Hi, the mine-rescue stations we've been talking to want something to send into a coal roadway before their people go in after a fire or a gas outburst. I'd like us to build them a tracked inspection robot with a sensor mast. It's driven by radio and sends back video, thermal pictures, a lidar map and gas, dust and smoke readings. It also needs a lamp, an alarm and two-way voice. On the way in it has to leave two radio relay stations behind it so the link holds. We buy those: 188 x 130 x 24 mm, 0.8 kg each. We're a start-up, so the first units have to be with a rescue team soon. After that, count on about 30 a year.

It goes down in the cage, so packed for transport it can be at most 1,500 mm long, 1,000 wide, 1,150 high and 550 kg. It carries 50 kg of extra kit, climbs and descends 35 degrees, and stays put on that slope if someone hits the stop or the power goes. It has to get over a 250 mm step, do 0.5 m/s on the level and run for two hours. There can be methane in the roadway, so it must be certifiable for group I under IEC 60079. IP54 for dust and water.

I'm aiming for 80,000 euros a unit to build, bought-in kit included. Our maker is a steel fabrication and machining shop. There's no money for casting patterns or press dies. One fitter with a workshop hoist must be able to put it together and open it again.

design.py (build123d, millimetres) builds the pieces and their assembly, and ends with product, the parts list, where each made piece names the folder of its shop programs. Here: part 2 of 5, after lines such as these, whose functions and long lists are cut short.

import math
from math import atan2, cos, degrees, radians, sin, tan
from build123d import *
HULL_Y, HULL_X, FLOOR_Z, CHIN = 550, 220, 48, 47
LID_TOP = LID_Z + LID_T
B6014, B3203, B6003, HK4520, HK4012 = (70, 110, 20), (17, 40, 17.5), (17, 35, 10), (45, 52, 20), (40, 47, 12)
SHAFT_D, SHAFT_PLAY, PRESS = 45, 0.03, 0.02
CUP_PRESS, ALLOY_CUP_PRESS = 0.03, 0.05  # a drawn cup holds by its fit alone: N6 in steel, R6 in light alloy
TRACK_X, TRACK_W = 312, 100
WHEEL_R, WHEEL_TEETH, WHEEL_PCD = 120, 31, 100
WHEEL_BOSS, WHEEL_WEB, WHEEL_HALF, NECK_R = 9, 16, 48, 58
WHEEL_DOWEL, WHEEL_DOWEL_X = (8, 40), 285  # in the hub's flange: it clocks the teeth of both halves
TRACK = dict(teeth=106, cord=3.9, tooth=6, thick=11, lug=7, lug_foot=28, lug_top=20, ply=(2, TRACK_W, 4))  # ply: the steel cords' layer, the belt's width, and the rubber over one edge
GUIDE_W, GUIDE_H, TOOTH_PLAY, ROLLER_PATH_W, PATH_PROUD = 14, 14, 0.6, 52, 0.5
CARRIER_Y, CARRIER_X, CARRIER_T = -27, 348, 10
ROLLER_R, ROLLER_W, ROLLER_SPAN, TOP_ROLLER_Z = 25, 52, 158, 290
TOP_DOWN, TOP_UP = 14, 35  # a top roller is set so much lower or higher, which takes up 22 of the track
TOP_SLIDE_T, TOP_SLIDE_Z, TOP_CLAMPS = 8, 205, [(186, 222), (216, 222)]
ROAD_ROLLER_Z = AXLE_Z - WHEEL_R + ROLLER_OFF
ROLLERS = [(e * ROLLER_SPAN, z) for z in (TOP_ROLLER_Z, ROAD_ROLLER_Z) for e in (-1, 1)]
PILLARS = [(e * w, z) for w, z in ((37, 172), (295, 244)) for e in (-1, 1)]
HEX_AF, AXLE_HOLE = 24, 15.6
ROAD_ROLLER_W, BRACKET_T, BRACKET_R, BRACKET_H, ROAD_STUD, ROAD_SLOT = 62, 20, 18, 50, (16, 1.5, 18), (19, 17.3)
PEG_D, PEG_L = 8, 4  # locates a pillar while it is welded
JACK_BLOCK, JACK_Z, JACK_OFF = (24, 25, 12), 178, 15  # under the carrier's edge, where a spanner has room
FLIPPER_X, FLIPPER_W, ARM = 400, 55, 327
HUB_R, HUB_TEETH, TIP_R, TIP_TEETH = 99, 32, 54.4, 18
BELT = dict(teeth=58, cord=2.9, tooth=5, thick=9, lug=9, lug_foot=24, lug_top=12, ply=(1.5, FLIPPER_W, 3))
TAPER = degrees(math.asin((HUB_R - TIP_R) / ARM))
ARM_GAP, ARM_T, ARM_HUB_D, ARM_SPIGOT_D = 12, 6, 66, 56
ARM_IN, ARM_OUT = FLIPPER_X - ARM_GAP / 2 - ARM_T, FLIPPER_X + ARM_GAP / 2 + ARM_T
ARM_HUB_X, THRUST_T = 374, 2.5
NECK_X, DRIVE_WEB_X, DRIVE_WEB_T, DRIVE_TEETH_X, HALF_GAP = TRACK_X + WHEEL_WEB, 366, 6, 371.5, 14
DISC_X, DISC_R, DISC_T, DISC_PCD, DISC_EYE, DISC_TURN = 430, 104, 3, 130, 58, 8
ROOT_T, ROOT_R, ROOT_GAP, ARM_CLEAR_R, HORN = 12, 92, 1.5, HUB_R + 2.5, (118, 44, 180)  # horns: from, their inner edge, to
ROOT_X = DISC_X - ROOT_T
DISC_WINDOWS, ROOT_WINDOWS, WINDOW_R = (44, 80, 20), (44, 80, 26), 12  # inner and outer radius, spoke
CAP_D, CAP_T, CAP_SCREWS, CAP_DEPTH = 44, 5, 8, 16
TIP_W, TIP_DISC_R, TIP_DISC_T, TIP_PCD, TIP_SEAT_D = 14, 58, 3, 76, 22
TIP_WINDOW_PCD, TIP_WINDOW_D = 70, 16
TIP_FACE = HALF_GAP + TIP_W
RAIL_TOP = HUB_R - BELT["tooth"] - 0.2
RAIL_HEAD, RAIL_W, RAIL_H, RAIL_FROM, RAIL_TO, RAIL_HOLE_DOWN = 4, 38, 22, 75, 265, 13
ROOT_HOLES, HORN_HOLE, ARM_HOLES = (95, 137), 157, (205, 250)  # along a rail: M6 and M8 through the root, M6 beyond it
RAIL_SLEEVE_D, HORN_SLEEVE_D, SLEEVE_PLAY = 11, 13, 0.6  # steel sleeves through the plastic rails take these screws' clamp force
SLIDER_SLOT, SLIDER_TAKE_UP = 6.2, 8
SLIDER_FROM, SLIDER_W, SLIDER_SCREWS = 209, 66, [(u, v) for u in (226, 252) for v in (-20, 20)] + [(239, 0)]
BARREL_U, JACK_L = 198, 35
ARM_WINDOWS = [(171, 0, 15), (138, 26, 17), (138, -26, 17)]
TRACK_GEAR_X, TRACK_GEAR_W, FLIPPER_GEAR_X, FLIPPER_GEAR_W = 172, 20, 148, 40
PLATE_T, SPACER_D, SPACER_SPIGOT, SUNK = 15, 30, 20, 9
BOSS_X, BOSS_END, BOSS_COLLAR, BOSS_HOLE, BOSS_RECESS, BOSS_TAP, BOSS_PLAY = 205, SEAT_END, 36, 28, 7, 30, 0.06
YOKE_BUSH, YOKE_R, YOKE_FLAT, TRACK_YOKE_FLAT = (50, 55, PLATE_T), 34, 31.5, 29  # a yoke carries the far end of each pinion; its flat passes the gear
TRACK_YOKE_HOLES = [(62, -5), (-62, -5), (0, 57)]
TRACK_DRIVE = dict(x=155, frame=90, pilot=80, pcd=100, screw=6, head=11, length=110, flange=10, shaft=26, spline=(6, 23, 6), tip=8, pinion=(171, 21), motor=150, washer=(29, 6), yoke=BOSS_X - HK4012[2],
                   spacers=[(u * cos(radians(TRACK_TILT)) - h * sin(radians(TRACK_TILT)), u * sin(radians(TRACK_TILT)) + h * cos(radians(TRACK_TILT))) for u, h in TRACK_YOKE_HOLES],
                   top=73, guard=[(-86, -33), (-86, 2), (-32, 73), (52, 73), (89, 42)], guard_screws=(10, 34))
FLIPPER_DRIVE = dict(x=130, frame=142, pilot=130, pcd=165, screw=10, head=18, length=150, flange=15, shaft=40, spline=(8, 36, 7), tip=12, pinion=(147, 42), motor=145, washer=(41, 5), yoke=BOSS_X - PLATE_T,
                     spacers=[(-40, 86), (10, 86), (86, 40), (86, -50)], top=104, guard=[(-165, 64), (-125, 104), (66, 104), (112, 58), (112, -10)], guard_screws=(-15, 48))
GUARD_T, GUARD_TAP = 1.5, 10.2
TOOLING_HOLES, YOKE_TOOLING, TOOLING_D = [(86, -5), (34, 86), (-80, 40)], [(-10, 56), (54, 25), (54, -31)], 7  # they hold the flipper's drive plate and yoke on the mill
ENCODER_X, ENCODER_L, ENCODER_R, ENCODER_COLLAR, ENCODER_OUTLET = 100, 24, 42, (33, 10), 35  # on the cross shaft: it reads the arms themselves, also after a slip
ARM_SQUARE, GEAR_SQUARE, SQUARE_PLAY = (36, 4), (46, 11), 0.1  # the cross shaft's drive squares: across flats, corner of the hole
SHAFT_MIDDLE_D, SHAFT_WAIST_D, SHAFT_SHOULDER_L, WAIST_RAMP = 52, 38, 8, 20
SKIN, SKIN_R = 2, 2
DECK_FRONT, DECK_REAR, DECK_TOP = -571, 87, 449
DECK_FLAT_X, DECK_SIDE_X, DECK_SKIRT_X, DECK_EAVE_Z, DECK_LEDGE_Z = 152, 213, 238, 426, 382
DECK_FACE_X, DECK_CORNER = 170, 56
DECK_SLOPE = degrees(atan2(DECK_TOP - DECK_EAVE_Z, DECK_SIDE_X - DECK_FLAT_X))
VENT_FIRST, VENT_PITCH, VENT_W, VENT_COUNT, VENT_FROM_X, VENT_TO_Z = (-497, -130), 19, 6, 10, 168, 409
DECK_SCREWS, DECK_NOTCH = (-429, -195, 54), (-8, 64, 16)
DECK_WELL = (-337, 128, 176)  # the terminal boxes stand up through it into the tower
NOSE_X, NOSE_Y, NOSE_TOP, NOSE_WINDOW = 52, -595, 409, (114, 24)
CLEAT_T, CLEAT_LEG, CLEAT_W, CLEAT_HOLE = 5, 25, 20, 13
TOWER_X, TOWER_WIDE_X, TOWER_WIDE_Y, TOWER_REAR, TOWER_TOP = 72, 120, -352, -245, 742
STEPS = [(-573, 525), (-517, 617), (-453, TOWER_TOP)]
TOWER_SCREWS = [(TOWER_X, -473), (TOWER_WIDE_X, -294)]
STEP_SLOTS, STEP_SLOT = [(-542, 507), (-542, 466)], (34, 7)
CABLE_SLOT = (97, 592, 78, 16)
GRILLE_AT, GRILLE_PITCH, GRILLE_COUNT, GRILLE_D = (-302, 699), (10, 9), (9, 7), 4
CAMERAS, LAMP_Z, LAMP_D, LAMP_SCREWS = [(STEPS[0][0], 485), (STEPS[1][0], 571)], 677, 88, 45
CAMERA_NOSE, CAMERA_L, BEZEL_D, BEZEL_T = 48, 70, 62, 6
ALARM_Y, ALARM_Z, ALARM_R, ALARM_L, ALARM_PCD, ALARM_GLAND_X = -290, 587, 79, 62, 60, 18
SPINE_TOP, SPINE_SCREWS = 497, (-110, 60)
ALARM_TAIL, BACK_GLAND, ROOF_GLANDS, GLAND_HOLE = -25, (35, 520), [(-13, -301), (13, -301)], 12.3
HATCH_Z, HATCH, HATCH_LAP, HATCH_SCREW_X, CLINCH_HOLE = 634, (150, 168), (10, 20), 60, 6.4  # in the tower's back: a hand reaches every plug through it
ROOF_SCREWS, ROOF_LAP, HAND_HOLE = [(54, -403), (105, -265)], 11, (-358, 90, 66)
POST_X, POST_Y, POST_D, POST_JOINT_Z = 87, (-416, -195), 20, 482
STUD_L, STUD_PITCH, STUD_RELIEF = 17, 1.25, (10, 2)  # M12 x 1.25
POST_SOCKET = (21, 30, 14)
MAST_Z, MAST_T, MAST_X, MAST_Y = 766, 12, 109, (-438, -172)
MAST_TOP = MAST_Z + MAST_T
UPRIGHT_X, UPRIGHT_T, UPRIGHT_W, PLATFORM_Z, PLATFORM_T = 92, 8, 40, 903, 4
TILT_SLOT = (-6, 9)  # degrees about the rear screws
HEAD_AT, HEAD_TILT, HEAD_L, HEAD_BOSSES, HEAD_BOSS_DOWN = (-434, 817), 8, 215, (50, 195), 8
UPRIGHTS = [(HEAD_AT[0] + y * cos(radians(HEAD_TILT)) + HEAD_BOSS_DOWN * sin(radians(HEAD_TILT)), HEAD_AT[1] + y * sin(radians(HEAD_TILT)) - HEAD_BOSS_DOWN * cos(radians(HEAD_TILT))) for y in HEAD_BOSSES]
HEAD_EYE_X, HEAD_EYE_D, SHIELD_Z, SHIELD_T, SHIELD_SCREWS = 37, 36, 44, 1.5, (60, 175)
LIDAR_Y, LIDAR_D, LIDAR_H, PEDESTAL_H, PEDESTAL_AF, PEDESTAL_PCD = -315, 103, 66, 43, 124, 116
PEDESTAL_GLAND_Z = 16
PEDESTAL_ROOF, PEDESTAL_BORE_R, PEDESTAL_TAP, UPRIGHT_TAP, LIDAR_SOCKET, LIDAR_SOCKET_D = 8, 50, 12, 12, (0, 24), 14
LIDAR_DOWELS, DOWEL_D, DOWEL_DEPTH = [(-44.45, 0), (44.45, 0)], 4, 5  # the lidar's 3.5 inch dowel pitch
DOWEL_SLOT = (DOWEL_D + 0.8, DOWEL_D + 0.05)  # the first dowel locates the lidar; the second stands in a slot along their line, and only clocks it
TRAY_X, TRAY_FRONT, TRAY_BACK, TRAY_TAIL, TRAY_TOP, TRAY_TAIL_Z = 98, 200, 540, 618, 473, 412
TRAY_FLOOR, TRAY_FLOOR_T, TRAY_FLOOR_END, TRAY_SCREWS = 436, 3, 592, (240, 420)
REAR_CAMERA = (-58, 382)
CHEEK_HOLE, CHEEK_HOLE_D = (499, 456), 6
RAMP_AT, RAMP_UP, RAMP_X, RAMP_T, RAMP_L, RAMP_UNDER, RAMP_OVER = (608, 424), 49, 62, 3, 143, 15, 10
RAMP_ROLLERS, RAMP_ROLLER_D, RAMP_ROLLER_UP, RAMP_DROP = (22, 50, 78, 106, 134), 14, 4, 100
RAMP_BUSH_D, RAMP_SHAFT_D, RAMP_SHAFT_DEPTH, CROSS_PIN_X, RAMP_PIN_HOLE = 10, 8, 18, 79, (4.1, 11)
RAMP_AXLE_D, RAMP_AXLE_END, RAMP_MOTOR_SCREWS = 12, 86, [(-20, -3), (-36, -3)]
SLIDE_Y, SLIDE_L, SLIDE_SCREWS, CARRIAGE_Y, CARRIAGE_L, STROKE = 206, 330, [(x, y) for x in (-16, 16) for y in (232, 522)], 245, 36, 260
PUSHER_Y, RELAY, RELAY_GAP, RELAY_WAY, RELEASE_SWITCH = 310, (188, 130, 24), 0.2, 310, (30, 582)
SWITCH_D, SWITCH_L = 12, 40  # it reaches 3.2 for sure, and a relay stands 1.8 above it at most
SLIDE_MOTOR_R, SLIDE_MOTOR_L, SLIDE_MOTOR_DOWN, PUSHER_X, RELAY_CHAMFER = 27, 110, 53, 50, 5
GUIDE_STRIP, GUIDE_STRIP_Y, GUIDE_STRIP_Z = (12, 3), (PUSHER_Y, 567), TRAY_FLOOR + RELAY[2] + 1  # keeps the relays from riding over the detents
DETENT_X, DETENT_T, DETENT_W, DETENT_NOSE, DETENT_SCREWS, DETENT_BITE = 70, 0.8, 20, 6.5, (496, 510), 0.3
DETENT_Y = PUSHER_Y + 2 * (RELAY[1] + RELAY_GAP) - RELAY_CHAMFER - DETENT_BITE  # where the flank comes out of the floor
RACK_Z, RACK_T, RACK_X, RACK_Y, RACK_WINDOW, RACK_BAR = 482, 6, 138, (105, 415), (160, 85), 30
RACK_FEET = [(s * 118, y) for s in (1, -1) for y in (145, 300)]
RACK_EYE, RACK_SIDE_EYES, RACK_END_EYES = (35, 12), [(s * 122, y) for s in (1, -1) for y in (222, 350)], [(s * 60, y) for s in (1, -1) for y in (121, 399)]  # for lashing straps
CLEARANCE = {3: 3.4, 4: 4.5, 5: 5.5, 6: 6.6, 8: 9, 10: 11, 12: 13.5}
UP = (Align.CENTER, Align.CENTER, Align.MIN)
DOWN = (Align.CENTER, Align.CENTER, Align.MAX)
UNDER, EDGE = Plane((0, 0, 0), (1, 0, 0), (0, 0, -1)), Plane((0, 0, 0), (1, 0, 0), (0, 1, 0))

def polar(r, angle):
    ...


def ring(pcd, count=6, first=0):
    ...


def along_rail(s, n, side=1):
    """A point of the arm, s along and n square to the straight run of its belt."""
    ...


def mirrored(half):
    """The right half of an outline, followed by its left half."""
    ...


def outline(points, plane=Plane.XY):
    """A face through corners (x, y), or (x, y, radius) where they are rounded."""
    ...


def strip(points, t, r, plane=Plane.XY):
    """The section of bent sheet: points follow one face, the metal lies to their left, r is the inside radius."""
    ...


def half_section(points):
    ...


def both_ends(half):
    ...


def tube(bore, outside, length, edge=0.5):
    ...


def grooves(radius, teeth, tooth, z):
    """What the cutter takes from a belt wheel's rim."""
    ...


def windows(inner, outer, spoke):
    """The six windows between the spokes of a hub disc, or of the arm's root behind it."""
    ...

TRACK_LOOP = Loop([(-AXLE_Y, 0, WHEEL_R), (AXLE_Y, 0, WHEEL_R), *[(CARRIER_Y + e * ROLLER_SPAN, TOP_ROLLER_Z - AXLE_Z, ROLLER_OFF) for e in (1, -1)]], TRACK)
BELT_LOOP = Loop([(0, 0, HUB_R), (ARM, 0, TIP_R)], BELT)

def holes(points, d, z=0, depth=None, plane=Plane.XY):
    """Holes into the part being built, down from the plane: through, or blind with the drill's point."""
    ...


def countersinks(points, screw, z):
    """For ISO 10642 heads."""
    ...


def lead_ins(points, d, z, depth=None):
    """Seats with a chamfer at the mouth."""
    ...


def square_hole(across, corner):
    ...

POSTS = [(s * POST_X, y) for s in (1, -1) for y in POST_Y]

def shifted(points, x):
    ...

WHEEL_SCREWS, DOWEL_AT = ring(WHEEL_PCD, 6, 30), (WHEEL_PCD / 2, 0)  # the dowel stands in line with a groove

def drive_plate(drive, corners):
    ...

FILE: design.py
def make_flipper_drive_plate():
    top = FLIPPER_DRIVE["top"]
    return drive_plate(FLIPPER_DRIVE, [(-72, -74, 10), (102, -74, 14), (102, 62, 14), (60, top, 14), (-57, top, 12), (-57, 76, 8), (-72, 64, 8), (-92, 55, 10), (-92, 30, 5), (-72, 22, 8)])


def guard(drive):
    with BuildPart() as hood:
        extrude(strip(drive["guard"], GUARD_T, SKIN_R), BOSS_X - 1 - drive["x"])
        holes([(u, -PLATE_T / 2) for u in drive["guard_screws"]], CLEARANCE[4], plane=EDGE)
    return hood.part


def make_track_guard():
    return guard(TRACK_DRIVE)


def make_flipper_guard():
    return guard(FLIPPER_DRIVE)


def make_track_yoke():
    with BuildPart() as yoke:
        extrude(outline(mirrored([(30, -TRACK_YOKE_FLAT, 40), (78, -21, 14), (78, 11, 14), (27, 22, 12), (16, 73, 14)])), HK4012[2])
        lead_ins([(0, 0)], HK4012[1] - ALLOY_CUP_PRESS, HK4012[2])
        lead_ins(TRACK_YOKE_HOLES, SPACER_SPIGOT, HK4012[2])
    return yoke.part


def make_yoke():
    arms = [(-YOKE_FLAT, -YOKE_R, 30), (18, -YOKE_R, 20), (92, -74, 16), (109, -44, 16), (48, -4, 8), (109, 32, 16), (94, 63, 16), (27, 32, 10), (27, 103, 16), (-57, 103, 16), (-57, 74, 10), (-YOKE_FLAT, 45, 10)]
    with BuildPart() as yoke:
        extrude(outline(arms), PLATE_T)
        lead_ins([(0, 0)], YOKE_BUSH[1], PLATE_T)
        lead_ins(FLIPPER_DRIVE["spacers"], SPACER_SPIGOT, PLATE_T)
        holes(YOKE_TOOLING, TOOLING_D)
    return yoke.part


def spacer_profile(drive):
    """One spigot is pressed into the drive plate; the other fits the yoke and the wall's boss, and takes the tooth force in shear."""
    seat, end = (x - drive["x"] - PLATE_T for x in (drive["yoke"], BOSS_X + BOSS_RECESS - 0.5))
    tight, snug = SPACER_SPIGOT / 2 + 0.025, (SPACER_SPIGOT - BOSS_PLAY) / 2
    return [(5.5, 0.5 - SUNK), (tight, 0.5 - SUNK, 0.5), (tight, 0), (SPACER_D / 2, 0), (SPACER_D / 2, seat), (snug, seat), (snug, end, 0.5), (5.5, end)]


def make_track_drive_spacer():
    with BuildPart() as spacer:
        revolve(half_section(spacer_profile(TRACK_DRIVE)), Axis.Z)
    return spacer.part


def make_flipper_drive_spacer():
    with BuildPart() as spacer:
        revolve(half_section(spacer_profile(FLIPPER_DRIVE)), Axis.Z)
    return spacer.part


def make_track_pinion_washer():
    with BuildPart() as washer:
        Cylinder(TRACK_DRIVE["washer"][0] / 2, TRACK_DRIVE["washer"][1], align=UP)
        countersinks([(0, 0)], TRACK_DRIVE["tip"], TRACK_DRIVE["washer"][1])
    return washer.part


def make_flipper_pinion_washer():
    with BuildPart() as washer:
        Cylinder(FLIPPER_DRIVE["washer"][0] / 2, FLIPPER_DRIVE["washer"][1], align=UP)
        holes([(0, 0)], CLEARANCE[FLIPPER_DRIVE["tip"]])
    return washer.part


SHAFT_R, SHAFT_END = (SHAFT_D - SHAFT_PLAY) / 2, DISC_X - 0.3
GEAR_SEAT_END, SHOULDER_X, ENCODER_SEAT = FLIPPER_GEAR_X + FLIPPER_GEAR_W - 0.5, FLIPPER_GEAR_X - SHAFT_SHOULDER_L, ENCODER_X - 5
SHAFT_WAIST = [(SHAFT_R, -ENCODER_SEAT), (SHAFT_WAIST_D / 2, (SHAFT_R - SHAFT_WAIST_D / 2) / tan(radians(WAIST_RAMP)) - ENCODER_SEAT),
               (SHAFT_WAIST_D / 2, SHOULDER_X - (SHAFT_MIDDLE_D - SHAFT_WAIST_D) / 2 / tan(radians(WAIST_RAMP))), (SHAFT_MIDDLE_D / 2, SHOULDER_X)]
CROSS_SHAFT = [(0, -SHAFT_END), (SHAFT_R, -SHAFT_END, 1), *SHAFT_WAIST, (SHAFT_MIDDLE_D / 2, GEAR_SEAT_END, 0.5), (SHAFT_R, GEAR_SEAT_END), (SHAFT_R, SHAFT_END, 1), (0, SHAFT_END)]
SHAFT_SQUARES = [(ARM_SQUARE[0] - SQUARE_PLAY, -ARM_HUB_X, -SHAFT_END), (GEAR_SQUARE[0] - SQUARE_PLAY, FLIPPER_GEAR_X, GEAR_SEAT_END), (ARM_SQUARE[0] - SQUARE_PLAY, ARM_HUB_X, SHAFT_END)]  # across, shoulder, end
CAP_HOLES = [(0, -CAP_SCREWS), (0, CAP_SCREWS)]


def make_cross_shaft():
    with BuildPart() as shaft:
        revolve(half_section(CROSS_SHAFT), Axis.Z)
        for flats, shoulder, end in SHAFT_SQUARES:
            with BuildSketch(Plane.XY.offset(shoulder)):
                Rectangle(2 * flats, 2 * flats)
                Rectangle(flats, flats, mode=Mode.SUBTRACT)
            extrude(amount=end - shoulder, mode=Mode.SUBTRACT)
        for plane in (Plane.XY, UNDER):
            holes(CAP_HOLES, 6, SHAFT_END, CAP_DEPTH, plane)
    return shaft.part


# Running gear

WHEEL_DRUM_R, WHEEL_TEETH_FROM = WHEEL_R - TRACK["tooth"] - 1, ROLLER_PATH_W / 2 + 2
MAIN_WHEEL = [(35, 0, 0.5), (NECK_R, 0, 0.5), (NECK_R, WHEEL_BOSS), (WHEEL_DRUM_R, WHEEL_BOSS, 1), (WHEEL_DRUM_R, WHEEL_TEETH_FROM), (WHEEL_R, WHEEL_TEETH_FROM, 1), (WHEEL_R, WHEEL_HALF, 1),
              (110, WHEEL_HALF, 1), (110, WHEEL_WEB), (35, WHEEL_WEB, 0.5)]
WHEEL_HOLES, WHEEL_HOLE_D = ring(168, 10), 44


def make_main_wheel():
    with BuildPart() as wheel:
        revolve(half_section(MAIN_WHEEL), Axis.Z)
        extrude(grooves(WHEEL_R, WHEEL_TEETH, TRACK["tooth"], 0), WHEEL_HALF, mode=Mode.SUBTRACT)
        holes(WHEEL_SCREWS, CLEARANCE[10])
        holes([DOWEL_AT], WHEEL_DOWEL[0] + 0.1)
        holes(WHEEL_HOLES, WHEEL_HOLE_D)
    return wheel.part


def cord_ply(loop):
    with BuildPart() as cords:
        extrude(*loop.ply())
    return cords.part


def make_main_track():
    with BuildPart() as track:
        extrude(TRACK_LOOP.section(), TRACK_W / 2, both=True)
        with BuildSketch():  # the rollers' smooth path
            add(TRACK_LOOP.face(1))
            add(TRACK_LOOP.face(-TRACK["tooth"] - PATH_PROUD), mode=Mode.SUBTRACT)
        extrude(amount=ROLLER_PATH_W / 2, both=True)
        extrude([TRACK_LOOP.block(k * TRACK_LOOP.pitch, 20, 12, 1, -GUIDE_H) for k in range(0, TRACK["teeth"], 2)], GUIDE_W / 2, both=True)
        add(cord_ply(TRACK_LOOP), mode=Mode.SUBTRACT)
    return track.part


def make_carrier():
    (outer, wing), (clamp, clamp_z) = PILLARS[3], TOP_CLAMPS[0]
    foot, flat = ROAD_ROLLER_Z - 20, JACK_Z + JACK_BLOCK[2]
    with BuildPart() as carrier:
        extrude(outline(mirrored([(0, 138, 80), (ROLLER_SPAN - 8, foot - 4, 22), (ROLLER_SPAN + 42, foot + 8, 22), (70, 172, 14), (ROLLER_SPAN - 20, flat), (255, flat, 30), (outer + 22, wing - 16, 18), (outer + 22, wing + 16, 14),
                                  (clamp - 15, clamp_z + TOP_UP + 19, 10), (clamp - 15, 236, 12), (60, 198, 80), (0, 198)])), CARRIER_T)
        holes(PILLARS, CLEARANCE[10])
        with BuildSketch():
            with Locations(*ROLLERS[2:]):
                SlotOverall(*ROAD_SLOT)
            with Locations(*((e * w, z + (TOP_UP - TOP_DOWN) / 2) for w, z in TOP_CLAMPS for e in (1, -1))):
                SlotCenterToCenter(TOP_UP + TOP_DOWN, CLEARANCE[8], rotation=90)
        extrude(amount=CARRIER_T, mode=Mode.SUBTRACT)
    return carrier.part


def make_top_slide():
    """Clamped behind the carrier; its lower edge stands on the jack screw."""
    last, clamp_z = TOP_CLAMPS[-1]
    with BuildPart() as slide:
        extrude(outline([(ROLLER_SPAN - 12, TOP_SLIDE_Z, 3), (last + 13, TOP_SLIDE_Z, 6), (last + 13, clamp_z + 10, 8), (ROLLER_SPAN + 20, clamp_z + 28, 20), (ROLLER_SPAN + 18, TOP_ROLLER_Z + 18, 17),
                         (ROLLER_SPAN - 19, TOP_ROLLER_Z + 18, 17)]), TOP_SLIDE_T / 2, both=True)
        holes(ROLLERS[1:2], AXLE_HOLE)
        holes(TOP_CLAMPS, 8)
    return slide.part


def make_jack_block():
    with BuildPart() as block:
        Box(*JACK_BLOCK, align=(Align.CENTER, Align.MIN, Align.MIN))
        holes([(0, JACK_OFF)], 8)
    return block.part


def pillar_profile(r, length):
    return [(0, 0.5 - PEG_L), (PEG_D / 2 - 0.05, 0.5 - PEG_L, 0.5), (PEG_D / 2 - 0.05, 0), (r, 0), (r, length), (0, length)]


PILLAR_L, POST_FOOT_L, POST_L = CARRIER_X - HULL_X, POST_JOINT_Z - LID_TOP, MAST_Z - POST_JOINT_Z
TAPPED_DEPTH, AXLE_TAP, AXLE_SCREW_L = 24, 22, 16


def hex_pillar(length, screw):
    with BuildPart() as pillar:
        revolve(half_section(pillar_profile(HEX_AF, length)), Axis.Z)
        with BuildSketch(Plane.XY.offset(-PEG_L)):
            RegularPolygon(HEX_AF / 2, 6, major_radius=False)
        extrude(amount=length + PEG_L, mode=Mode.INTERSECT)
        holes([(0, 0)], screw, length, TAPPED_DEPTH)
    return pillar.part


def make_carrier_pillar():
    return hex_pillar(PILLAR_L, 10)


def roller_profile(width, size):
    seat = (size[1] - PRESS) / 2
    return both_ends([(ROLLER_WAIST / 2, ROLLER_GAP / 2), (ROLLER_R, ROLLER_GAP / 2), (ROLLER_R, width / 2, 1), (seat, width / 2, 0.5), (seat, width / 2 - size[2]), (ROLLER_BORE / 2, width / 2 - size[2])])


ROLLER_GAP, ROLLER_WAIST, ROLLER_BORE = GUIDE_W + 4, 32, 26
ROLLER, ROAD_ROLLER = roller_profile(ROLLER_W, B6003), roller_profile(ROAD_ROLLER_W, B3203)
AXLE_FACE, BRACKET_FACE = CARRIER_X - TRACK_X, HULL_X + BRACKET_T - TRACK_X
TOP_AXLE = [(0, -ROLLER_W / 2), (8.5, -ROLLER_W / 2, 0.5), (8.5, ROLLER_W / 2), (11, ROLLER_W / 2), (11, AXLE_FACE - TOP_SLIDE_T), (7.5, AXLE_FACE - TOP_SLIDE_T), (7.5, AXLE_FACE - 0.5, 0.5), (0, AXLE_FACE - 0.5)]
ROAD_RELIEF = (13.6, 2.5)
ROLLER_SPACER, ROLLER_SLEEVE = ([p[:2] for p in tube(17.2, 22, length)] for length in (AXLE_FACE - ROAD_ROLLER_W / 2, ROAD_ROLLER_W - 2 * B3203[2]))  # outside and between the inner rings


def roller_axle_profile(r):
    (d, _, length), (neck, width) = ROAD_STUD, ROAD_RELIEF
    return [(0, BRACKET_FACE - length), (d / 2, BRACKET_FACE - length, 1), (d / 2, BRACKET_FACE - width), (neck / 2, BRACKET_FACE - width), (neck / 2, BRACKET_FACE), (r, BRACKET_FACE),
            (r, -AXLE_FACE), (11, -AXLE_FACE), (11, -ROAD_ROLLER_W / 2), (8.5, -ROAD_ROLLER_W / 2), (8.5, AXLE_FACE + CARRIER_T, 0.5), (0, AXLE_FACE + CARRIER_T)]


def make_roller():
    with BuildPart() as roller:
        revolve(half_section(ROLLER), Axis.Z)
    return roller.part


def make_road_roller():
    with BuildPart() as roller:
        revolve(half_section(ROAD_ROLLER), Axis.Z)
    return roller.part


def make_roller_bracket():
    with BuildPart() as bracket:
        extrude(outline(mirrored([(BRACKET_R - 1, -BRACKET_R, BRACKET_R - 1), (BRACKET_R + 8, BRACKET_H, 8)])), BRACKET_T)
        holes([(0, 0)], ROAD_STUD[0])  # M16 x 1.5
    return bracket.part


def make_roller_axle():
    with BuildPart() as axle:
        revolve(half_section(roller_axle_profile(HEX_AF)), Axis.Z)
        with BuildSketch():
            RegularPolygon(HEX_AF / 2, 6, major_radius=False)
        extrude(amount=ROAD_STUD[2] - BRACKET_FACE, both=True, mode=Mode.INTERSECT)
        holes([(0, 0)], 10, AXLE_FACE + CARRIER_T, AXLE_TAP)
    return axle.part


def make_roller_spacer():
    with BuildPart() as spacer:
        revolve(half_section(ROLLER_SPACER), Axis.Z)
    return spacer.part


def make_roller_sleeve():
    with BuildPart() as sleeve:
        revolve(half_section(ROLLER_SLEEVE), Axis.Z)
    return sleeve.part


def make_top_axle():
    with BuildPart() as axle:
        revolve(half_section(TOP_AXLE), Axis.Z)
        holes([(0, 0)], 10, TOP_AXLE[-1][1], TAPPED_DEPTH)
        holes([(0, 0)], 10, ROLLER_W / 2, AXLE_TAP, UNDER)
    return axle.part


# Flippers

DRIVE_WHEEL = shifted([(35, NECK_X, 0.5), (NECK_R, NECK_X, 0.5), (NECK_R, DRIVE_WEB_X - DRIVE_WEB_T), (DISC_R, DRIVE_WEB_X - DRIVE_WEB_T, 7), (DISC_R, DRIVE_TEETH_X, 0.5), (HUB_R, DRIVE_TEETH_X), (HUB_R, ROOT_X - ROOT_GAP, 0.5),
                       (90, ROOT_X - ROOT_GAP, 0.5), (90, DRIVE_WEB_X), (35, DRIVE_WEB_X, 0.5)], NECK_X)
NECK_HOLES, NECK_HOLE_D, WEB_HOLES, WEB_HOLE_D, TIP_WINDOWS = ring(93), 18, ring(148, 15), 22, ring(TIP_WINDOW_PCD, 6, 30)
TIP_BOSS = B3203[2] + 2 - TIP_W
TIP_WHEEL = [(18, -TIP_BOSS), (24, -TIP_BOSS, 0.5), (24, 0), (TIP_R, 0, 0.5), (TIP_R, TIP_W, 0.5), ((B3203[1] - PRESS) / 2, TIP_W, 0.5), ((B3203[1] - PRESS) / 2, TIP_W - B3203[2]), (18, TIP_W - B3203[2])]
ARM_HUB_BORE, ARM_EDGE = ARM_SQUARE[0] - 0.5, RAIL_TOP - RAIL_HEAD
ARM_HUB = shifted([(ARM_HUB_BORE / 2, ARM_HUB_X, 0.5), (ARM_HUB_D / 2, ARM_HUB_X, 1), (ARM_HUB_D / 2, ROOT_X), (ARM_SPIGOT_D / 2, ROOT_X), (ARM_SPIGOT_D / 2, DISC_X, 1.5), (ARM_HUB_BORE / 2, DISC_X, 0.5)], ARM_HUB_X)
TIP_END, TIP_SHOULDER = TIP_FACE - 0.2, TIP_FACE - B3203[2]
TIP_AXLE = [(0, -TIP_END), (8.5, -TIP_END, 0.5), (8.5, -TIP_SHOULDER), (TIP_SEAT_D / 2 + 0.02, -TIP_SHOULDER, 0.5), (TIP_SEAT_D / 2 + 0.02, ARM_GAP / 2), (14, ARM_GAP / 2), (14, TIP_SHOULDER - 3),
            (11, TIP_SHOULDER - 3), (11, TIP_SHOULDER), (8.5, TIP_SHOULDER), (8.5, TIP_END, 0.5), (0, TIP_END)]
ROOT_SCREWS, HORN_SCREWS, RAIL_SCREWS = ([along_rail(s, RAIL_TOP - RAIL_HOLE_DOWN, side) for side in (1, -1) for s in row] for row in (ROOT_HOLES, [HORN_HOLE], ARM_HOLES))
ARM_SCREWS, DISC_SCREWS = RAIL_SCREWS + SLIDER_SCREWS, ring(DISC_PCD, 6, DISC_TURN)
RAIL_SECTION = mirrored([(ARM_GAP / 2, -RAIL_H), (ARM_GAP / 2, -RAIL_HEAD), (RAIL_W / 2, -RAIL_HEAD), (RAIL_W / 2, 0)])
RAIL_SLEEVES = ROOT_SCREWS + RAIL_SCREWS
RAIL_SLEEVE, HORN_SLEEVE = ([p[:2] for p in tube(bore, outside, ARM_GAP)] for bore, outside in ((6.5, RAIL_SLEEVE_D), (8.5, HORN_SLEEVE_D)))


def make_flipper_drive_wheel():
    with BuildPart() as wheel:
        revolve(half_section(DRIVE_WHEEL), Axis.Z)
        extrude(grooves(HUB_R, HUB_TEETH, BELT["tooth"], DRIVE_TEETH_X - NECK_X), FLIPPER_W, mode=Mode.SUBTRACT)
        holes(WHEEL_SCREWS, CLEARANCE[10])
        holes(NECK_HOLES, NECK_HOLE_D)
        holes(WEB_HOLES, WEB_HOLE_D)
    return wheel.part


def make_hub_disc():
    with BuildPart() as disc:
        Cylinder(DISC_R, DISC_T, align=UP)
        extrude(windows(*DISC_WINDOWS), DISC_T, mode=Mode.SUBTRACT)
        holes([(0, 0)], DISC_EYE)
        holes(ring(DISC_PCD), CLEARANCE[8])
    return disc.part


def make_shaft_cap():
    with BuildPart() as cap:
        Cylinder(CAP_D / 2, CAP_T, align=UP)
        holes(CAP_HOLES, CLEARANCE[6])
    return cap.part


def make_thrust_washer():
    """Lapped at assembly where the welded hull's width leaves no end float."""
    with BuildPart() as washer:
        Cylinder(ARM_HUB_D / 2 - 2, THRUST_T, align=UP)
        holes([(0, 0)], SHAFT_D + 0.3)
    return washer.part

def make_arm_hub():
    with BuildPart() as boss:
        revolve(half_section(ARM_HUB), Axis.Z)
        square_hole(*ARM_SQUARE)
    return boss.part


def lengthwise(half):
    """One side of an outline that lies along the arm, followed by its other side."""
    return outline(half + [(u, -v, *r) for u, v, *r in reversed(half)])


def horns(s):
    """The fork, from s along the rails, by which the root laps the arm on both sides of its windows."""
    (start, inner, end), edge = HORN, ARM_EDGE - 0.5
    return lengthwise([along_rail(s, edge), (end, (edge - end * sin(radians(TAPER))) / cos(radians(TAPER)), 8), (end, inner, 8), (start, inner, 22)])


def root_screw_holes():
    holes(ROOT_SCREWS, CLEARANCE[6])
    holes(HORN_SCREWS, CLEARANCE[8])


def make_arm_root():
    with BuildPart() as root:
        with BuildSketch():
            Circle(ROOT_R)
            add(horns(0))
            add(windows(*ROOT_WINDOWS), rotation=DISC_TURN, mode=Mode.SUBTRACT)
        extrude(amount=ROOT_T)
        holes([(0, 0)], ARM_SPIGOT_D + 0.4)
        holes(DISC_SCREWS, 8)
        root_screw_holes()
    return root.part


def make_arm_packer():
    with BuildPart() as packer:
        extrude(horns(RAIL_FROM - 10), ROOT_X - ARM_OUT)
        holes([(0, 0)], 2 * ARM_CLEAR_R)
        root_screw_holes()
    return packer.part


def make_arm_plate():
    with BuildPart() as plate:
        extrude(lengthwise([along_rail(RAIL_FROM - 10, ARM_EDGE), (*along_rail(RAIL_TO - 2, ARM_EDGE), 4)]), ARM_T)
        holes([(0, 0)], 2 * ARM_CLEAR_R)
        for u, v, r in ARM_WINDOWS:
            holes([(u, v)], 2 * r)
        holes([(BARREL_U, 0)], 10.3)
        holes(ARM_SCREWS, CLEARANCE[6])
        root_screw_holes()
    return plate.part


def make_slide_rail():
    with BuildPart() as rail:
        extrude(outline(RAIL_SECTION, Plane((RAIL_FROM, 0, 0), (0, 0, -1), (1, 0, 0))), RAIL_TO - RAIL_FROM)
        holes([(s, -RAIL_HOLE_DOWN) for s in ROOT_HOLES + ARM_HOLES], RAIL_SLEEVE_D + SLEEVE_PLAY)
        holes([(HORN_HOLE, -RAIL_HOLE_DOWN)], HORN_SLEEVE_D + SLEEVE_PLAY)
    return rail.part


def make_rail_sleeve():
    with BuildPart() as sleeve:
        revolve(half_section(RAIL_SLEEVE), Axis.Z)
    return sleeve.part


def make_horn_sleeve():
    with BuildPart() as sleeve:
        revolve(half_section(HORN_SLEEVE), Axis.Z)
    return sleeve.part


def slider_slots():
    """Their sides bear on the five screws, so that a load on the tip does not hang on friction."""
    (first, v), (last, _) = SLIDER_SCREWS[1], SLIDER_SCREWS[3]
    with BuildSketch() as slots:
        with Locations(((first + last) / 2, v), ((first + last) / 2, -v)):
            SlotCenterToCenter(last - first + SLIDER_TAKE_UP, SLIDER_SLOT)
        with Locations(SLIDER_SCREWS[-1]):
            SlotCenterToCenter(SLIDER_TAKE_UP, SLIDER_SLOT)
    return slots.sketch


def make_tip_slider():
    last = max(u for u, _ in SLIDER_SCREWS)
    half = [(SLIDER_FROM, SLIDER_W / 2, 4), (last + 18, SLIDER_W / 2, 10), (ARM - 30, 24, 30), (ARM + 24, 24, 24)]
    with BuildPart() as slider:
        extrude(lengthwise(half), ARM_GAP / 2, both=True)
        lead_ins([(ARM, 0)], TIP_SEAT_D, ARM_GAP / 2)
        extrude(slider_slots(), ARM_GAP, both=True, mode=Mode.SUBTRACT)
    return slider.part


def make_tip_axle():
    with BuildPart() as axle:
        revolve(half_section(TIP_AXLE), Axis.Z)
        for plane in (Plane.XY, UNDER):
            holes([(0, 0)], 10, TIP_END, AXLE_TAP, plane)
    return axle.part


def make_tip_wheel():
    with BuildPart() as wheel:
        revolve(half_section(TIP_WHEEL), Axis.Z)
        extrude(grooves(TIP_R, TIP_TEETH, BELT["tooth"], 0), TIP_W, mode=Mode.SUBTRACT)
        holes(ring(TIP_PCD), 5)
        holes(TIP_WINDOWS, TIP_WINDOW_D)
    return wheel.part


def make_tip_disc():
    with BuildPart() as disc:
        Cylinder(TIP_DISC_R, TIP_DISC_T, align=UP)
        holes([(0, 0)], B3203[1] - 4)
        holes(ring(TIP_PCD), CLEARANCE[5])
        holes(TIP_WINDOWS, TIP_WINDOW_D)
    return disc.part


def make_flipper_track():
    with BuildPart() as track:
        extrude(BELT_LOOP.section(), FLIPPER_W / 2, both=True)
        add(cord_ply(BELT_LOOP), mode=Mode.SUBTRACT)
    return track.part


# Covers

def front_plane(y):
    """Looking at the nose: x to the right, z up."""
    return Plane((0, y, 0), (1, 0, 0), (0, -1, 0))


def facet_y(x):
    """Where the inner face of the deck's cut corner lies."""
    return DECK_FRONT + (x - DECK_FACE_X) * tan(radians(DECK_CORNER)) + SKIN / cos(radians(DECK_CORNER))


def slope_z(x):
    return DECK_TOP - (x - DECK_FLAT_X) * tan(radians(DECK_SLOPE))


DECK_LINE = mirrored([(DECK_SKIRT_X, LID_TOP), (DECK_SKIRT_X, DECK_LEDGE_Z), (DECK_SIDE_X, DECK_LEDGE_Z), (DECK_SIDE_X, DECK_EAVE_Z), (DECK_FLAT_X, DECK_TOP)])
BEND = SKIN + SKIN_R


def make_deck_cover():
    front, rear = DECK_FRONT + SKIN, DECK_REAR - SKIN
    eave = DECK_SIDE_X - BEND * tan(radians(45 - DECK_SLOPE / 2)) * cos(radians(DECK_SLOPE))
    with BuildPart() as cover:
        extrude(strip(DECK_LINE, SKIN, SKIN_R, front_plane(rear)), rear - front)
        with BuildPart(mode=Mode.PRIVATE) as waste:
            slope = Plane((DECK_FLAT_X, 0, DECK_TOP), (cos(radians(DECK_SLOPE)), 0, -sin(radians(DECK_SLOPE))), (sin(radians(DECK_SLOPE)), 0, cos(radians(DECK_SLOPE))))
            down = lambda x: (x - DECK_FLAT_X) / cos(radians(DECK_SLOPE))
            corner = DECK_FACE_X - 4
            extrude(outline([(down(corner), front - 1), (down(corner), front + 2), (down(DECK_FACE_X - 1), facet_y(DECK_FACE_X - 1) + 1), (down(eave), facet_y(eave) + 0.1), (down(eave), facet_y(DECK_SIDE_X)),
                             (down(eave) + 9, facet_y(DECK_SIDE_X)), (down(eave) + 9, front - 1)], slope), 6, both=True)
            extrude(outline([(DECK_SIDE_X - SKIN - 1, front - 1), (DECK_SIDE_X - SKIN - 1, facet_y(DECK_SIDE_X)), (DECK_SIDE_X + 1, facet_y(DECK_SIDE_X)), (DECK_SIDE_X + 1, front - 1)], Plane.XY.offset(DECK_LEDGE_Z + SKIN_R)), DECK_EAVE_Z - DECK_LEDGE_Z - BEND)
            knee, skirt = DECK_SIDE_X + SKIN_R, DECK_SKIRT_X - BEND
            extrude(outline([(DECK_SIDE_X - BEND, front - 1), (DECK_SIDE_X - BEND, facet_y(knee)), (knee, facet_y(knee)), (skirt, facet_y(skirt)), (skirt, facet_y(DECK_SKIRT_X)), (DECK_SKIRT_X + 1, facet_y(DECK_SKIRT_X)),
                             (DECK_SKIRT_X + 1, front - 1)], Plane.XY.offset(LID_TOP)), DECK_LEDGE_Z + SKIN_R - LID_TOP)
            vent = [(DECK_SIDE_X + 1, VENT_TO_Z), (DECK_SIDE_X + 1, slope_z(DECK_SIDE_X + 1) + 1), (VENT_FROM_X, slope_z(VENT_FROM_X) + 1)]
            extrude([strip(vent, BEND, 1, front_plane(y + k * VENT_PITCH)) for y in VENT_FIRST for k in range(VENT_COUNT)], VENT_W / 2, both=True)
            y, width, height = DECK_NOTCH
            with BuildSketch(Plane.YZ.offset(DECK_SKIRT_X - BEND)):
                with Locations((y, LID_TOP)):
                    RectangleRounded(width, 2 * height, 6)
                with Locations(*((y, LID_TOP + CLEAT_HOLE) for y in DECK_SCREWS)):
                    Circle(CLEARANCE[5] / 2 + 0.25)
            extrude(amount=2 * BEND)
            mirror(about=Plane.YZ)
        add(waste.part, mode=Mode.SUBTRACT)
        with BuildSketch(Plane.XY.offset(DECK_TOP)):
            with Locations((0, DECK_WELL[0])):
                RectangleRounded(*DECK_WELL[1:], 12)
            with Locations(*POSTS):
                Circle(15)
        extrude(amount=-SKIN, mode=Mode.SUBTRACT)
    return cover.part


def make_deck_front():
    reach = (DECK_SKIRT_X - DECK_FACE_X) / cos(radians(DECK_CORNER))
    tip = (DECK_SKIRT_X, DECK_FRONT + reach * sin(radians(DECK_CORNER)))
    with BuildPart() as front:
        extrude(strip(mirrored([tip, (DECK_FACE_X, DECK_FRONT)])[::-1], SKIN, SKIN_R, Plane.XY.offset(LID_TOP)), DECK_TOP - LID_TOP)
        with BuildPart(mode=Mode.PRIVATE) as waste:
            flat = BEND * tan(radians(DECK_CORNER / 2))
            shoulder, side = slope_z(DECK_FACE_X - flat), (DECK_SIDE_X - DECK_FACE_X) / cos(radians(DECK_CORNER))
            extrude(outline([(DECK_FLAT_X, DECK_TOP), (DECK_FACE_X - flat, shoulder), (DECK_FACE_X + 9, shoulder), (DECK_FACE_X + 9, DECK_TOP + 1), (DECK_FLAT_X, DECK_TOP + 1)], front_plane(DECK_FRONT)), -12)
            facet = Plane((DECK_FACE_X, DECK_FRONT, 0), (*polar(1, DECK_CORNER), 0), (*polar(1, DECK_CORNER - 90), 0))
            extrude(outline([(flat, shoulder), (side + 3, DECK_EAVE_Z), (side + 3, DECK_LEDGE_Z, 2), (reach + 1, DECK_LEDGE_Z), (reach + 1, DECK_TOP + 1), (flat, DECK_TOP + 1)], facet), 3, both=True)
            mirror(about=Plane.YZ)
        add(waste.part, mode=Mode.SUBTRACT)
        with BuildSketch(front_plane(DECK_FRONT)):
            with Locations((0, NOSE_TOP + NOSE_WINDOW[1] / 2)):
                RectangleRounded(*NOSE_WINDOW, 2)
        extrude(amount=-SKIN, mode=Mode.SUBTRACT)
    return front.part


def make_deck_back():
    with BuildPart() as back:
        extrude(outline([(*p, 0 if p[1] == LID_TOP else SKIN_R if abs(p[0]) == DECK_SIDE_X and p[1] == DECK_LEDGE_Z else BEND) for p in DECK_LINE], front_plane(DECK_REAR)), SKIN)
    return back.part


def make_nose_block():
    with BuildPart() as nose:
        extrude(strip(mirrored([(NOSE_X, DECK_FRONT), (NOSE_X, NOSE_Y)])[::-1], SKIN, SKIN_R, Plane.XY.offset(LID_TOP)), NOSE_TOP - BEND - LID_TOP)
        extrude(strip([(DECK_FRONT, NOSE_TOP), (NOSE_Y, NOSE_TOP), (NOSE_Y, LID_TOP)], SKIN, SKIN_R, Plane.YZ), NOSE_X - BEND, both=True)
    return nose.part


def make_cleat():
    with BuildPart() as cleat:
        extrude(outline([(0, 0), (CLEAT_LEG, 0), (CLEAT_LEG, CLEAT_T), (CLEAT_T, CLEAT_T), (CLEAT_T, CLEAT_LEG), (0, CLEAT_LEG)], Plane.XZ), CLEAT_W / 2, both=True)
        holes([(0, CLEAT_HOLE)], 5, plane=Plane.YZ)
    return cleat.part


STEP_LINE = [(TOWER_REAR, DECK_TOP), (TOWER_REAR, TOWER_TOP), (STEPS[2][0], TOWER_TOP), (STEPS[2][0], STEPS[1][1]), STEPS[1], (STEPS[1][0], STEPS[0][1]), STEPS[0], (STEPS[0][0], DECK_TOP)]
LAMP_HOLES = [(i * LAMP_SCREWS, j * LAMP_SCREWS) for i in (-1, 1) for j in (-1, 1)]
ALARM_HOLES = ring(ALARM_PCD, 3)
ROOF_HOLES = mirrored(ROOF_SCREWS)
HATCH_HOLES = [(s * HATCH_SCREW_X, HATCH_Z + e * (HATCH[1] + HATCH_LAP[1]) / 2) for s in (1, -1) for e in (1, -1)]


def make_tower_steps():
    with BuildPart() as steps:
        extrude(strip(STEP_LINE[1:], SKIN, SKIN_R, Plane.YZ), TOWER_WIDE_X, both=True)
        with Locations(*((s * (TOWER_X + 50), TOWER_WIDE_Y, TOWER_TOP + 1) for s in (1, -1))):
            Box(100, 300, 400, align=(Align.CENTER, Align.MAX, Align.MAX), mode=Mode.SUBTRACT)
        for (y, z), d in (*((at, CAMERA_NOSE + 0.5) for at in CAMERAS), ((STEPS[2][0], LAMP_Z), LAMP_D + 1)):
            with Locations(front_plane(y).location * Pos(0, z)):
                Hole(d / 2, BEND)
        with Locations(*(front_plane(STEPS[2][0]).location * Pos(x, LAMP_Z + z) for x, z in LAMP_HOLES)):
            Hole(CLEARANCE[4] / 2, BEND)
        with BuildSketch(Plane.XY.offset(TOWER_TOP)):
            with Locations(*ROOF_GLANDS):
                Circle(GLAND_HOLE / 2)
            with Locations(*ROOF_HOLES):
                Circle(CLINCH_HOLE / 2)
            with Locations((0, HAND_HOLE[0])):
                RectangleRounded(*HAND_HOLE[1:], 12)
        extrude(amount=-SKIN, mode=Mode.SUBTRACT)
    return steps.part


def make_tower_back():
    with BuildPart() as back:
        extrude(outline(mirrored([(TOWER_WIDE_X, DECK_TOP), (TOWER_WIDE_X, TOWER_TOP - SKIN)]), front_plane(TOWER_REAR)), SKIN)
        holes([BACK_GLAND], GLAND_HOLE, plane=front_plane(TOWER_REAR))
        holes(HATCH_HOLES, CLINCH_HOLE, plane=front_plane(TOWER_REAR))
        with BuildSketch(front_plane(TOWER_REAR)):
            with Locations((0, HATCH_Z)):
                RectangleRounded(*HATCH, 12)
        extrude(amount=SKIN, mode=Mode.SUBTRACT)
    return back.part


def make_tower_hatch():
    with BuildPart() as hatch:
        with BuildSketch():
            with Locations((0, HATCH_Z)):
                RectangleRounded(*(size + 2 * lap for size, lap in zip(HATCH, HATCH_LAP)), 8)
        extrude(amount=SKIN)
        holes(HATCH_HOLES, CLEARANCE[5])
    return hatch.part


def make_roof_cover():
    """It closes the hand hole over the lamp, and passes round the two glands."""
    (narrow, front), (wide, rear), (gland_x, gland_y) = *ROOF_SCREWS, ROOF_GLANDS[1]
    with BuildPart() as cover:
        extrude(outline([(*p, 4) for p in mirrored([(narrow + ROOF_LAP, front - ROOF_LAP), (narrow + ROOF_LAP, TOWER_WIDE_Y + 5), (wide + ROOF_LAP, TOWER_WIDE_Y + 5), (wide + ROOF_LAP, rear + ROOF_LAP),
                                                    (gland_x + 14, rear + ROOF_LAP), (gland_x + 14, gland_y - 14)])]), SKIN)
        holes(ROOF_HOLES, CLEARANCE[5])
    return cover.part


def make_left_tower_side():
    (y1, z1), (y2, z2), (y3, top) = [(y + SKIN, z - SKIN) for y, z in STEPS]
    with BuildPart() as side:
        extrude(strip([(TOWER_X, y1), (TOWER_X, TOWER_WIDE_Y), (TOWER_WIDE_X, TOWER_WIDE_Y), (TOWER_WIDE_X, TOWER_REAR - SKIN)], SKIN, SKIN_R, Plane.XY.offset(DECK_TOP)), top - DECK_TOP)
        extrude(outline([(y1, DECK_TOP), (y1, z1, SKIN_R), (y2, z1, BEND), (y2, z2, SKIN_R), (y3, z2, BEND), (y3, top, SKIN_R), (TOWER_REAR, top), (TOWER_REAR, DECK_TOP)], Plane.YZ), 2 * TOWER_WIDE_X, mode=Mode.INTERSECT)
        with BuildSketch(Plane.YZ):
            with Locations(*STEP_SLOTS):
                SlotOverall(*STEP_SLOT)
            with Locations(*((y, DECK_TOP + CLEAT_HOLE) for _, y in TOWER_SCREWS)):
                Circle(CLEARANCE[5] / 2 + 0.25)
            with Locations(*((ALARM_Y + y, ALARM_Z + z) for y, z in ALARM_HOLES)):
                Circle(CLEARANCE[6] / 2)
            with Locations(GRILLE_AT):
                with GridLocations(*GRILLE_PITCH, *GRILLE_COUNT):
                    Circle(GRILLE_D / 2)
        extrude(amount=2 * TOWER_WIDE_X, mode=Mode.SUBTRACT)
        with BuildSketch(front_plane(TOWER_WIDE_Y)):
            with Locations(CABLE_SLOT[:2]):
                SlotOverall(*CABLE_SLOT[2:], rotation=90)
        extrude(amount=-SKIN, mode=Mode.SUBTRACT)
    return side.part


def make_right_tower_side():
    with BuildPart() as side:
        add(make_left_tower_side())
        mirror(about=Plane.YZ, mode=Mode.REPLACE)
    return side.part


def make_spine_cover():
    with BuildPart() as spine:
        extrude(strip(mirrored([(TOWER_X, DECK_TOP), (TOWER_X, SPINE_TOP)]), SKIN, SKIN_R, front_plane(DECK_REAR - BEND)), DECK_REAR - BEND - TOWER_REAR - 0.5)
        extrude(strip([(DECK_REAR, DECK_TOP), (DECK_REAR, SPINE_TOP), (0, SPINE_TOP)], SKIN, SKIN_R, Plane.YZ), TOWER_X - BEND, both=True)
        holes([(y, DECK_TOP + CLEAT_HOLE) for y in SPINE_SCREWS], CLEARANCE[5] + 0.5, plane=Plane.YZ)
    return spine.part


BEZEL = [(CAMERA_NOSE / 2, 0), (BEZEL_D / 2, 0), (BEZEL_D / 2, BEZEL_T, 1.5), (CAMERA_NOSE / 2, BEZEL_T)]  # M48 x 1.5


def make_bezel():
    with BuildPart() as bezel:
        revolve(half_section(BEZEL), Axis.Z)
    return bezel.part


# Mast

POST = [(0, -STUD_L), (6, -STUD_L, 1), (6, -STUD_RELIEF[1]), (STUD_RELIEF[0] / 2, -STUD_RELIEF[1]), (STUD_RELIEF[0] / 2, 0), (POST_D / 2, 0), (POST_D / 2, POST_L, 0.5), (0, POST_L)]
PEDESTAL = [(PEDESTAL_BORE_R, 0), (75, 0), (75, 18), (53, PEDESTAL_H), (3.3, PEDESTAL_H), (3.3, PEDESTAL_H - PEDESTAL_ROOF), (PEDESTAL_BORE_R, PEDESTAL_H - PEDESTAL_ROOF)]
PEDESTAL_SCREWS = ring(PEDESTAL_PCD, 4, 45)
PLATFORM_SCREWS = [(s * (UPRIGHT_X + UPRIGHT_T / 2), y) for s in (1, -1) for y, _ in UPRIGHTS]


def make_post_foot():
    return hex_pillar(POST_FOOT_L, 12)


def make_rack_foot():
    return hex_pillar(RACK_Z - LID_TOP, 8)


def make_rack():
    middle = sum(RACK_Y) / 2
    with BuildPart() as rack:
        with BuildSketch():
            with Locations((0, middle)):
                RectangleRounded(2 * RACK_X, RACK_Y[1] - RACK_Y[0], 12)
            with Locations(*((0, middle + e * (RACK_WINDOW[1] + RACK_BAR) / 2) for e in (1, -1))):
                RectangleRounded(*RACK_WINDOW, 15, mode=Mode.SUBTRACT)
            with Locations(*RACK_SIDE_EYES):
                SlotOverall(*RACK_EYE, rotation=90, mode=Mode.SUBTRACT)
            with Locations(*RACK_END_EYES):
                SlotOverall(*RACK_EYE, mode=Mode.SUBTRACT)
        extrude(amount=RACK_T)
        countersinks(RACK_FEET, 8, RACK_T)
    return rack.part


def make_post():
    with BuildPart() as post:
        revolve(half_section(POST), Axis.Z)
        holes([(0, 0)], 8, POST_L, TAPPED_DEPTH)
    return post.part


def make_post_socket():
    with BuildPart() as collar:
        Cylinder(POST_SOCKET[1] / 2, POST_SOCKET[2], align=DOWN)
        holes([(0, 0)], POST_SOCKET[0])
    return collar.part


def make_mast_plate():
    with BuildPart() as plate:
        with BuildSketch():
            with Locations((0, sum(MAST_Y) / 2)):
                RectangleRounded(2 * MAST_X, MAST_Y[1] - MAST_Y[0], 8)
                RectangleRounded(150, 222, 30, mode=Mode.SUBTRACT)
        extrude(amount=MAST_T)
        countersinks(POSTS, 8, MAST_T)
    return plate.part


def upright():
    Box(UPRIGHT_T, UPRIGHT_W, PLATFORM_Z - MAST_TOP, align=UP)
    holes([(0, 0)], 4, PLATFORM_Z - MAST_TOP, UPRIGHT_TAP)


def tilt_slot():
    (front_y, _), (rear_y, rear_z) = UPRIGHTS
    with BuildSketch() as slot:
        SlotArc(Edge.make_three_point_arc(*(Vector(rear_y - front_y, rear_z - MAST_TOP) + Vector(*polar(math.dist(*UPRIGHTS), 180 + HEAD_TILT - a)) for a in (TILT_SLOT[0], 0, TILT_SLOT[1]))), CLEARANCE[6])
    return slot.sketch


def make_front_upright():
    with BuildPart() as bar:
        upright()
        extrude(Plane.YZ.location * tilt_slot(), UPRIGHT_T, both=True, mode=Mode.SUBTRACT)
    return bar.part


def make_rear_upright():
    with BuildPart() as bar:
        upright()
        holes([(0, UPRIGHTS[1][1] - MAST_TOP)], CLEARANCE[6], plane=Plane.YZ)
    return bar.part


def make_platform():
    (front, _), (rear, _) = UPRIGHTS
    with BuildPart() as platform:
        with BuildSketch():
            with Locations((0, (front + rear) / 2)):
                RectangleRounded(2 * (UPRIGHT_X + UPRIGHT_T + 3), rear - front + UPRIGHT_W + 4, 3)
        extrude(amount=PLATFORM_T)
        holes(PLATFORM_SCREWS, CLEARANCE[4])
        holes([(x, LIDAR_Y + y) for x, y in PEDESTAL_SCREWS], CLEARANCE[5])
    return platform.part


def make_pedestal():
    with BuildPart() as pedestal:
        revolve(half_section(PEDESTAL), Axis.Z)
        Box(PEDESTAL_AF, PEDESTAL_AF, PEDESTAL_H, align=UP, mode=Mode.INTERSECT)
        holes(PEDESTAL_SCREWS, 5, 0, PEDESTAL_TAP, UNDER)
        holes(LIDAR_DOWELS[:1], DOWEL_D, PEDESTAL_H, DOWEL_DEPTH + 0.5)
        with BuildSketch(Plane.XY.offset(PEDESTAL_H)):
            with Locations(LIDAR_DOWELS[1]):
                SlotOverall(*DOWEL_SLOT)
        extrude(amount=-DOWEL_DEPTH, mode=Mode.SUBTRACT)
        holes([LIDAR_SOCKET], LIDAR_SOCKET_D)
        holes([(0, -PEDESTAL_GLAND_Z)], 12, PEDESTAL_AF / 2, PEDESTAL_AF / 2 - PEDESTAL_BORE_R + 2, EDGE)  # M12 x 1.5
    return pedestal.part


def make_camera_shield():
    with BuildPart() as shield:
        extrude(strip(mirrored([(80, 6), (80, SHIELD_Z + SHIELD_T)]), SHIELD_T, 6, front_plane(HEAD_L)), HEAD_L - 14)
        holes([(0, y) for y in SHIELD_SCREWS], CLEARANCE[4])
    return shield.part


# Relay dispenser

def tray_wall(section, side):
    with BuildPart() as wall:
        extrude(strip(section, SKIN, SKIN_R, Plane.XY.offset(LID_TOP)), TRAY_TOP - LID_TOP)
        extrude(outline([(TRAY_BACK, LID_TOP), (TRAY_BACK, TRAY_TAIL_Z, 4), (TRAY_TAIL, TRAY_TAIL_Z), (TRAY_TAIL, LID_TOP)], Plane.YZ), TRAY_X, both=True, mode=Mode.SUBTRACT)
        holes([(y, LID_TOP + CLEAT_HOLE) for y in TRAY_SCREWS], CLEARANCE[5] + 0.5, plane=Plane.YZ)
        holes([RAMP_AT], RAMP_BUSH_D, plane=Plane.YZ)
        if side < 0:
            holes([(RAMP_AT[0] + y, RAMP_AT[1] + z) for y, z in RAMP_MOTOR_SCREWS], CLEARANCE[4], plane=Plane.YZ)
            holes([CHEEK_HOLE], CHEEK_HOLE_D, plane=Plane.YZ)
    return wall.part


def make_tray():
    return tray_wall([(SKIN - TRAY_X, TRAY_FRONT), (TRAY_X, TRAY_FRONT), (TRAY_X, TRAY_TAIL)], 1)


def make_tray_cheek():
    return tray_wall([(-TRAY_X, TRAY_TAIL), (-TRAY_X, TRAY_FRONT)], -1)


LEAF_SCREWS = [(s * DETENT_X, y) for s in (1, -1) for y in DETENT_SCREWS]


def make_tray_floor():
    with BuildPart() as floor:
        with BuildSketch():
            add(outline(mirrored([(TRAY_X - SKIN, TRAY_FRONT + SKIN, SKIN_R), (TRAY_X - SKIN, TRAY_FLOOR_END)])))
            with Locations((0, CARRIAGE_Y + STROKE / 2)):
                RectangleRounded(16, STROKE + CARRIAGE_L + 6, 2, mode=Mode.SUBTRACT)
            with Locations(*((s * DETENT_X, DETENT_Y + DETENT_NOSE - 1) for s in (1, -1))):
                RectangleRounded(DETENT_W + 3, 24, 1, mode=Mode.SUBTRACT)
        extrude(amount=TRAY_FLOOR_T)
        countersinks(SLIDE_SCREWS + LEAF_SCREWS, 3, TRAY_FLOOR_T)
        holes([RELEASE_SWITCH], SWITCH_D)  # M12 x 1
    return floor.part


def make_tray_back():
    with BuildPart() as back:
        extrude(outline(mirrored([(TRAY_X - SKIN, LID_TOP), (TRAY_X - SKIN, TRAY_FLOOR - TRAY_FLOOR_T)]), front_plane(TRAY_BACK)), SKIN)
        holes([REAR_CAMERA], CAMERA_NOSE + 0.5, plane=front_plane(TRAY_BACK))
        with Locations(*((s * DETENT_X, TRAY_BACK, TRAY_FLOOR - TRAY_FLOOR_T) for s in (1, -1))):
            Box(DETENT_W + 4, 4 * SKIN, 24, mode=Mode.SUBTRACT)
    return back.part


def make_detent():
    """z = 0 is the underside of the tray's floor."""
    rise = TRAY_FLOOR_T + DETENT_NOSE
    knee = DETENT_Y - TRAY_FLOOR_T
    with BuildPart() as leaf:
        extrude(strip([(knee + 2 * rise - 2, 2), (knee + rise, rise), (knee, 0), (DETENT_SCREWS[0] - 6, 0)], DETENT_T, 4 * DETENT_T, Plane.YZ), DETENT_W / 2, both=True)
        holes([(0, y) for y in DETENT_SCREWS], CLEARANCE[3])
    return leaf.part


def make_guide_strip():
    with BuildPart() as guide:
        Box(GUIDE_STRIP[0], GUIDE_STRIP_Y[1] - GUIDE_STRIP_Y[0], GUIDE_STRIP[1], align=(Align.CENTER, Align.MIN, Align.MIN))
    return guide.part


PUSHER_SCREWS, PUSHER_T, PUSHER_Z = [(0, CARRIAGE_Y - 10), (0, CARRIAGE_Y + 10)], 3, TRAY_FLOOR + 1


def make_pusher():
    with BuildPart() as pusher:
        extrude(strip([(CARRIAGE_Y - CARRIAGE_L / 2, 0), (PUSHER_Y, 0), (PUSHER_Y, RELAY[2] - 2)], PUSHER_T, PUSHER_T, Plane.YZ), PUSHER_X, both=True)
        holes(PUSHER_SCREWS, CLEARANCE[4])
    return pusher.part


def make_ramp():
    with BuildPart() as ramp:
        extrude(strip(mirrored([(RAMP_X, RAMP_OVER), (RAMP_X, -RAMP_UNDER)])[::-1], RAMP_T, RAMP_T, front_plane(RAMP_L)), RAMP_L + 11)
        holes([(0, 0)], RAMP_AXLE_D + 0.1, plane=Plane.YZ)
        holes([(y, RAMP_ROLLER_UP) for y in RAMP_ROLLERS], 4, plane=Plane.YZ)
    return ramp.part


RAMP_AXLE = [(0, -RAMP_AXLE_END), (RAMP_AXLE_D / 2, -RAMP_AXLE_END, 0.5), (RAMP_AXLE_D / 2, TRAY_X - SKIN - 1.3), (3.97, TRAY_X - SKIN - 1.3), (3.97, TRAY_X + 2, 0.5), (0, TRAY_X + 2)]
RAMP_ROLLER_HALF = RAMP_X - RAMP_T - 0.5
RAMP_ROLLER = [(0, -RAMP_ROLLER_HALF), (RAMP_ROLLER_D / 2, -RAMP_ROLLER_HALF, 0.5), (RAMP_ROLLER_D / 2, RAMP_ROLLER_HALF, 0.5), (0, RAMP_ROLLER_HALF)]


def make_ramp_axle():
    with BuildPart() as axle:
        revolve(half_section(RAMP_AXLE), Axis.Z)
        holes([(0, 0)], RAMP_SHAFT_D, RAMP_AXLE_END, RAMP_SHAFT_DEPTH, UNDER)
        holes([(0, -CROSS_PIN_X)], 3, plane=Plane.YZ)
    return axle.part


def make_ramp_roller():
    with BuildPart() as roller:
        revolve(half_section(RAMP_ROLLER), Axis.Z)
        for plane in (Plane.XY, UNDER):
            holes([(0, 0)], RAMP_PIN_HOLE[0], RAMP_ROLLER_HALF, RAMP_PIN_HOLE[1], plane)
    return roller.part


# Standard parts

def turned(points):
    with BuildPart() as part:
        revolve(half_section(points), Axis.Z)
    return part.part


def screw(standard, d, length):
    """ISO 4762 cap, ISO 7380 button, ISO 10642 countersunk or ISO 4017 hexagon screw."""
    shank = [(0, -length), (d / 2, -length, 0.1 * d)]
    cap, button = {3: 5.5, 4: 7, 5: 8.5, 6: 10, 8: 13, 10: 16, 12: 18}[d] / 2, {4: 7.6, 5: 9.5, 6: 10.5, 8: 14, 10: 17.5}.get(d, 0) / 2
    head, key = {"ISO4762": ([(d / 2, 0), (cap, 0), (cap, d, 0.1 * d), (0, d)], 0.8 * d),
                 "ISO7380": ([(d / 2, 0), (button, 0), (button, 0.08 * d), (0.9 * button, 0.22 * d), (0.68 * button, 0.43 * d), (0.42 * button, 0.55 * d), (0, 0.55 * d)], 0.6 * d),
                 "ISO10642": ([(d / 2, -0.62 * d), (1.12 * d, 0), (0, 0)], 0.6 * d), "ISO4017": ([(d / 2, 0), (0, 0)], 0)}[standard]
    with BuildPart() as part:
        revolve(half_section(shank + head), Axis.Z)
        with BuildSketch(Plane.XY.offset(head[-1][1])):
            RegularPolygon(key / 2 or cap, 6, major_radius=False)
        extrude(amount=-0.4 * d if key else 0.67 * d, mode=Mode.SUBTRACT if key else Mode.ADD)
    return part.part
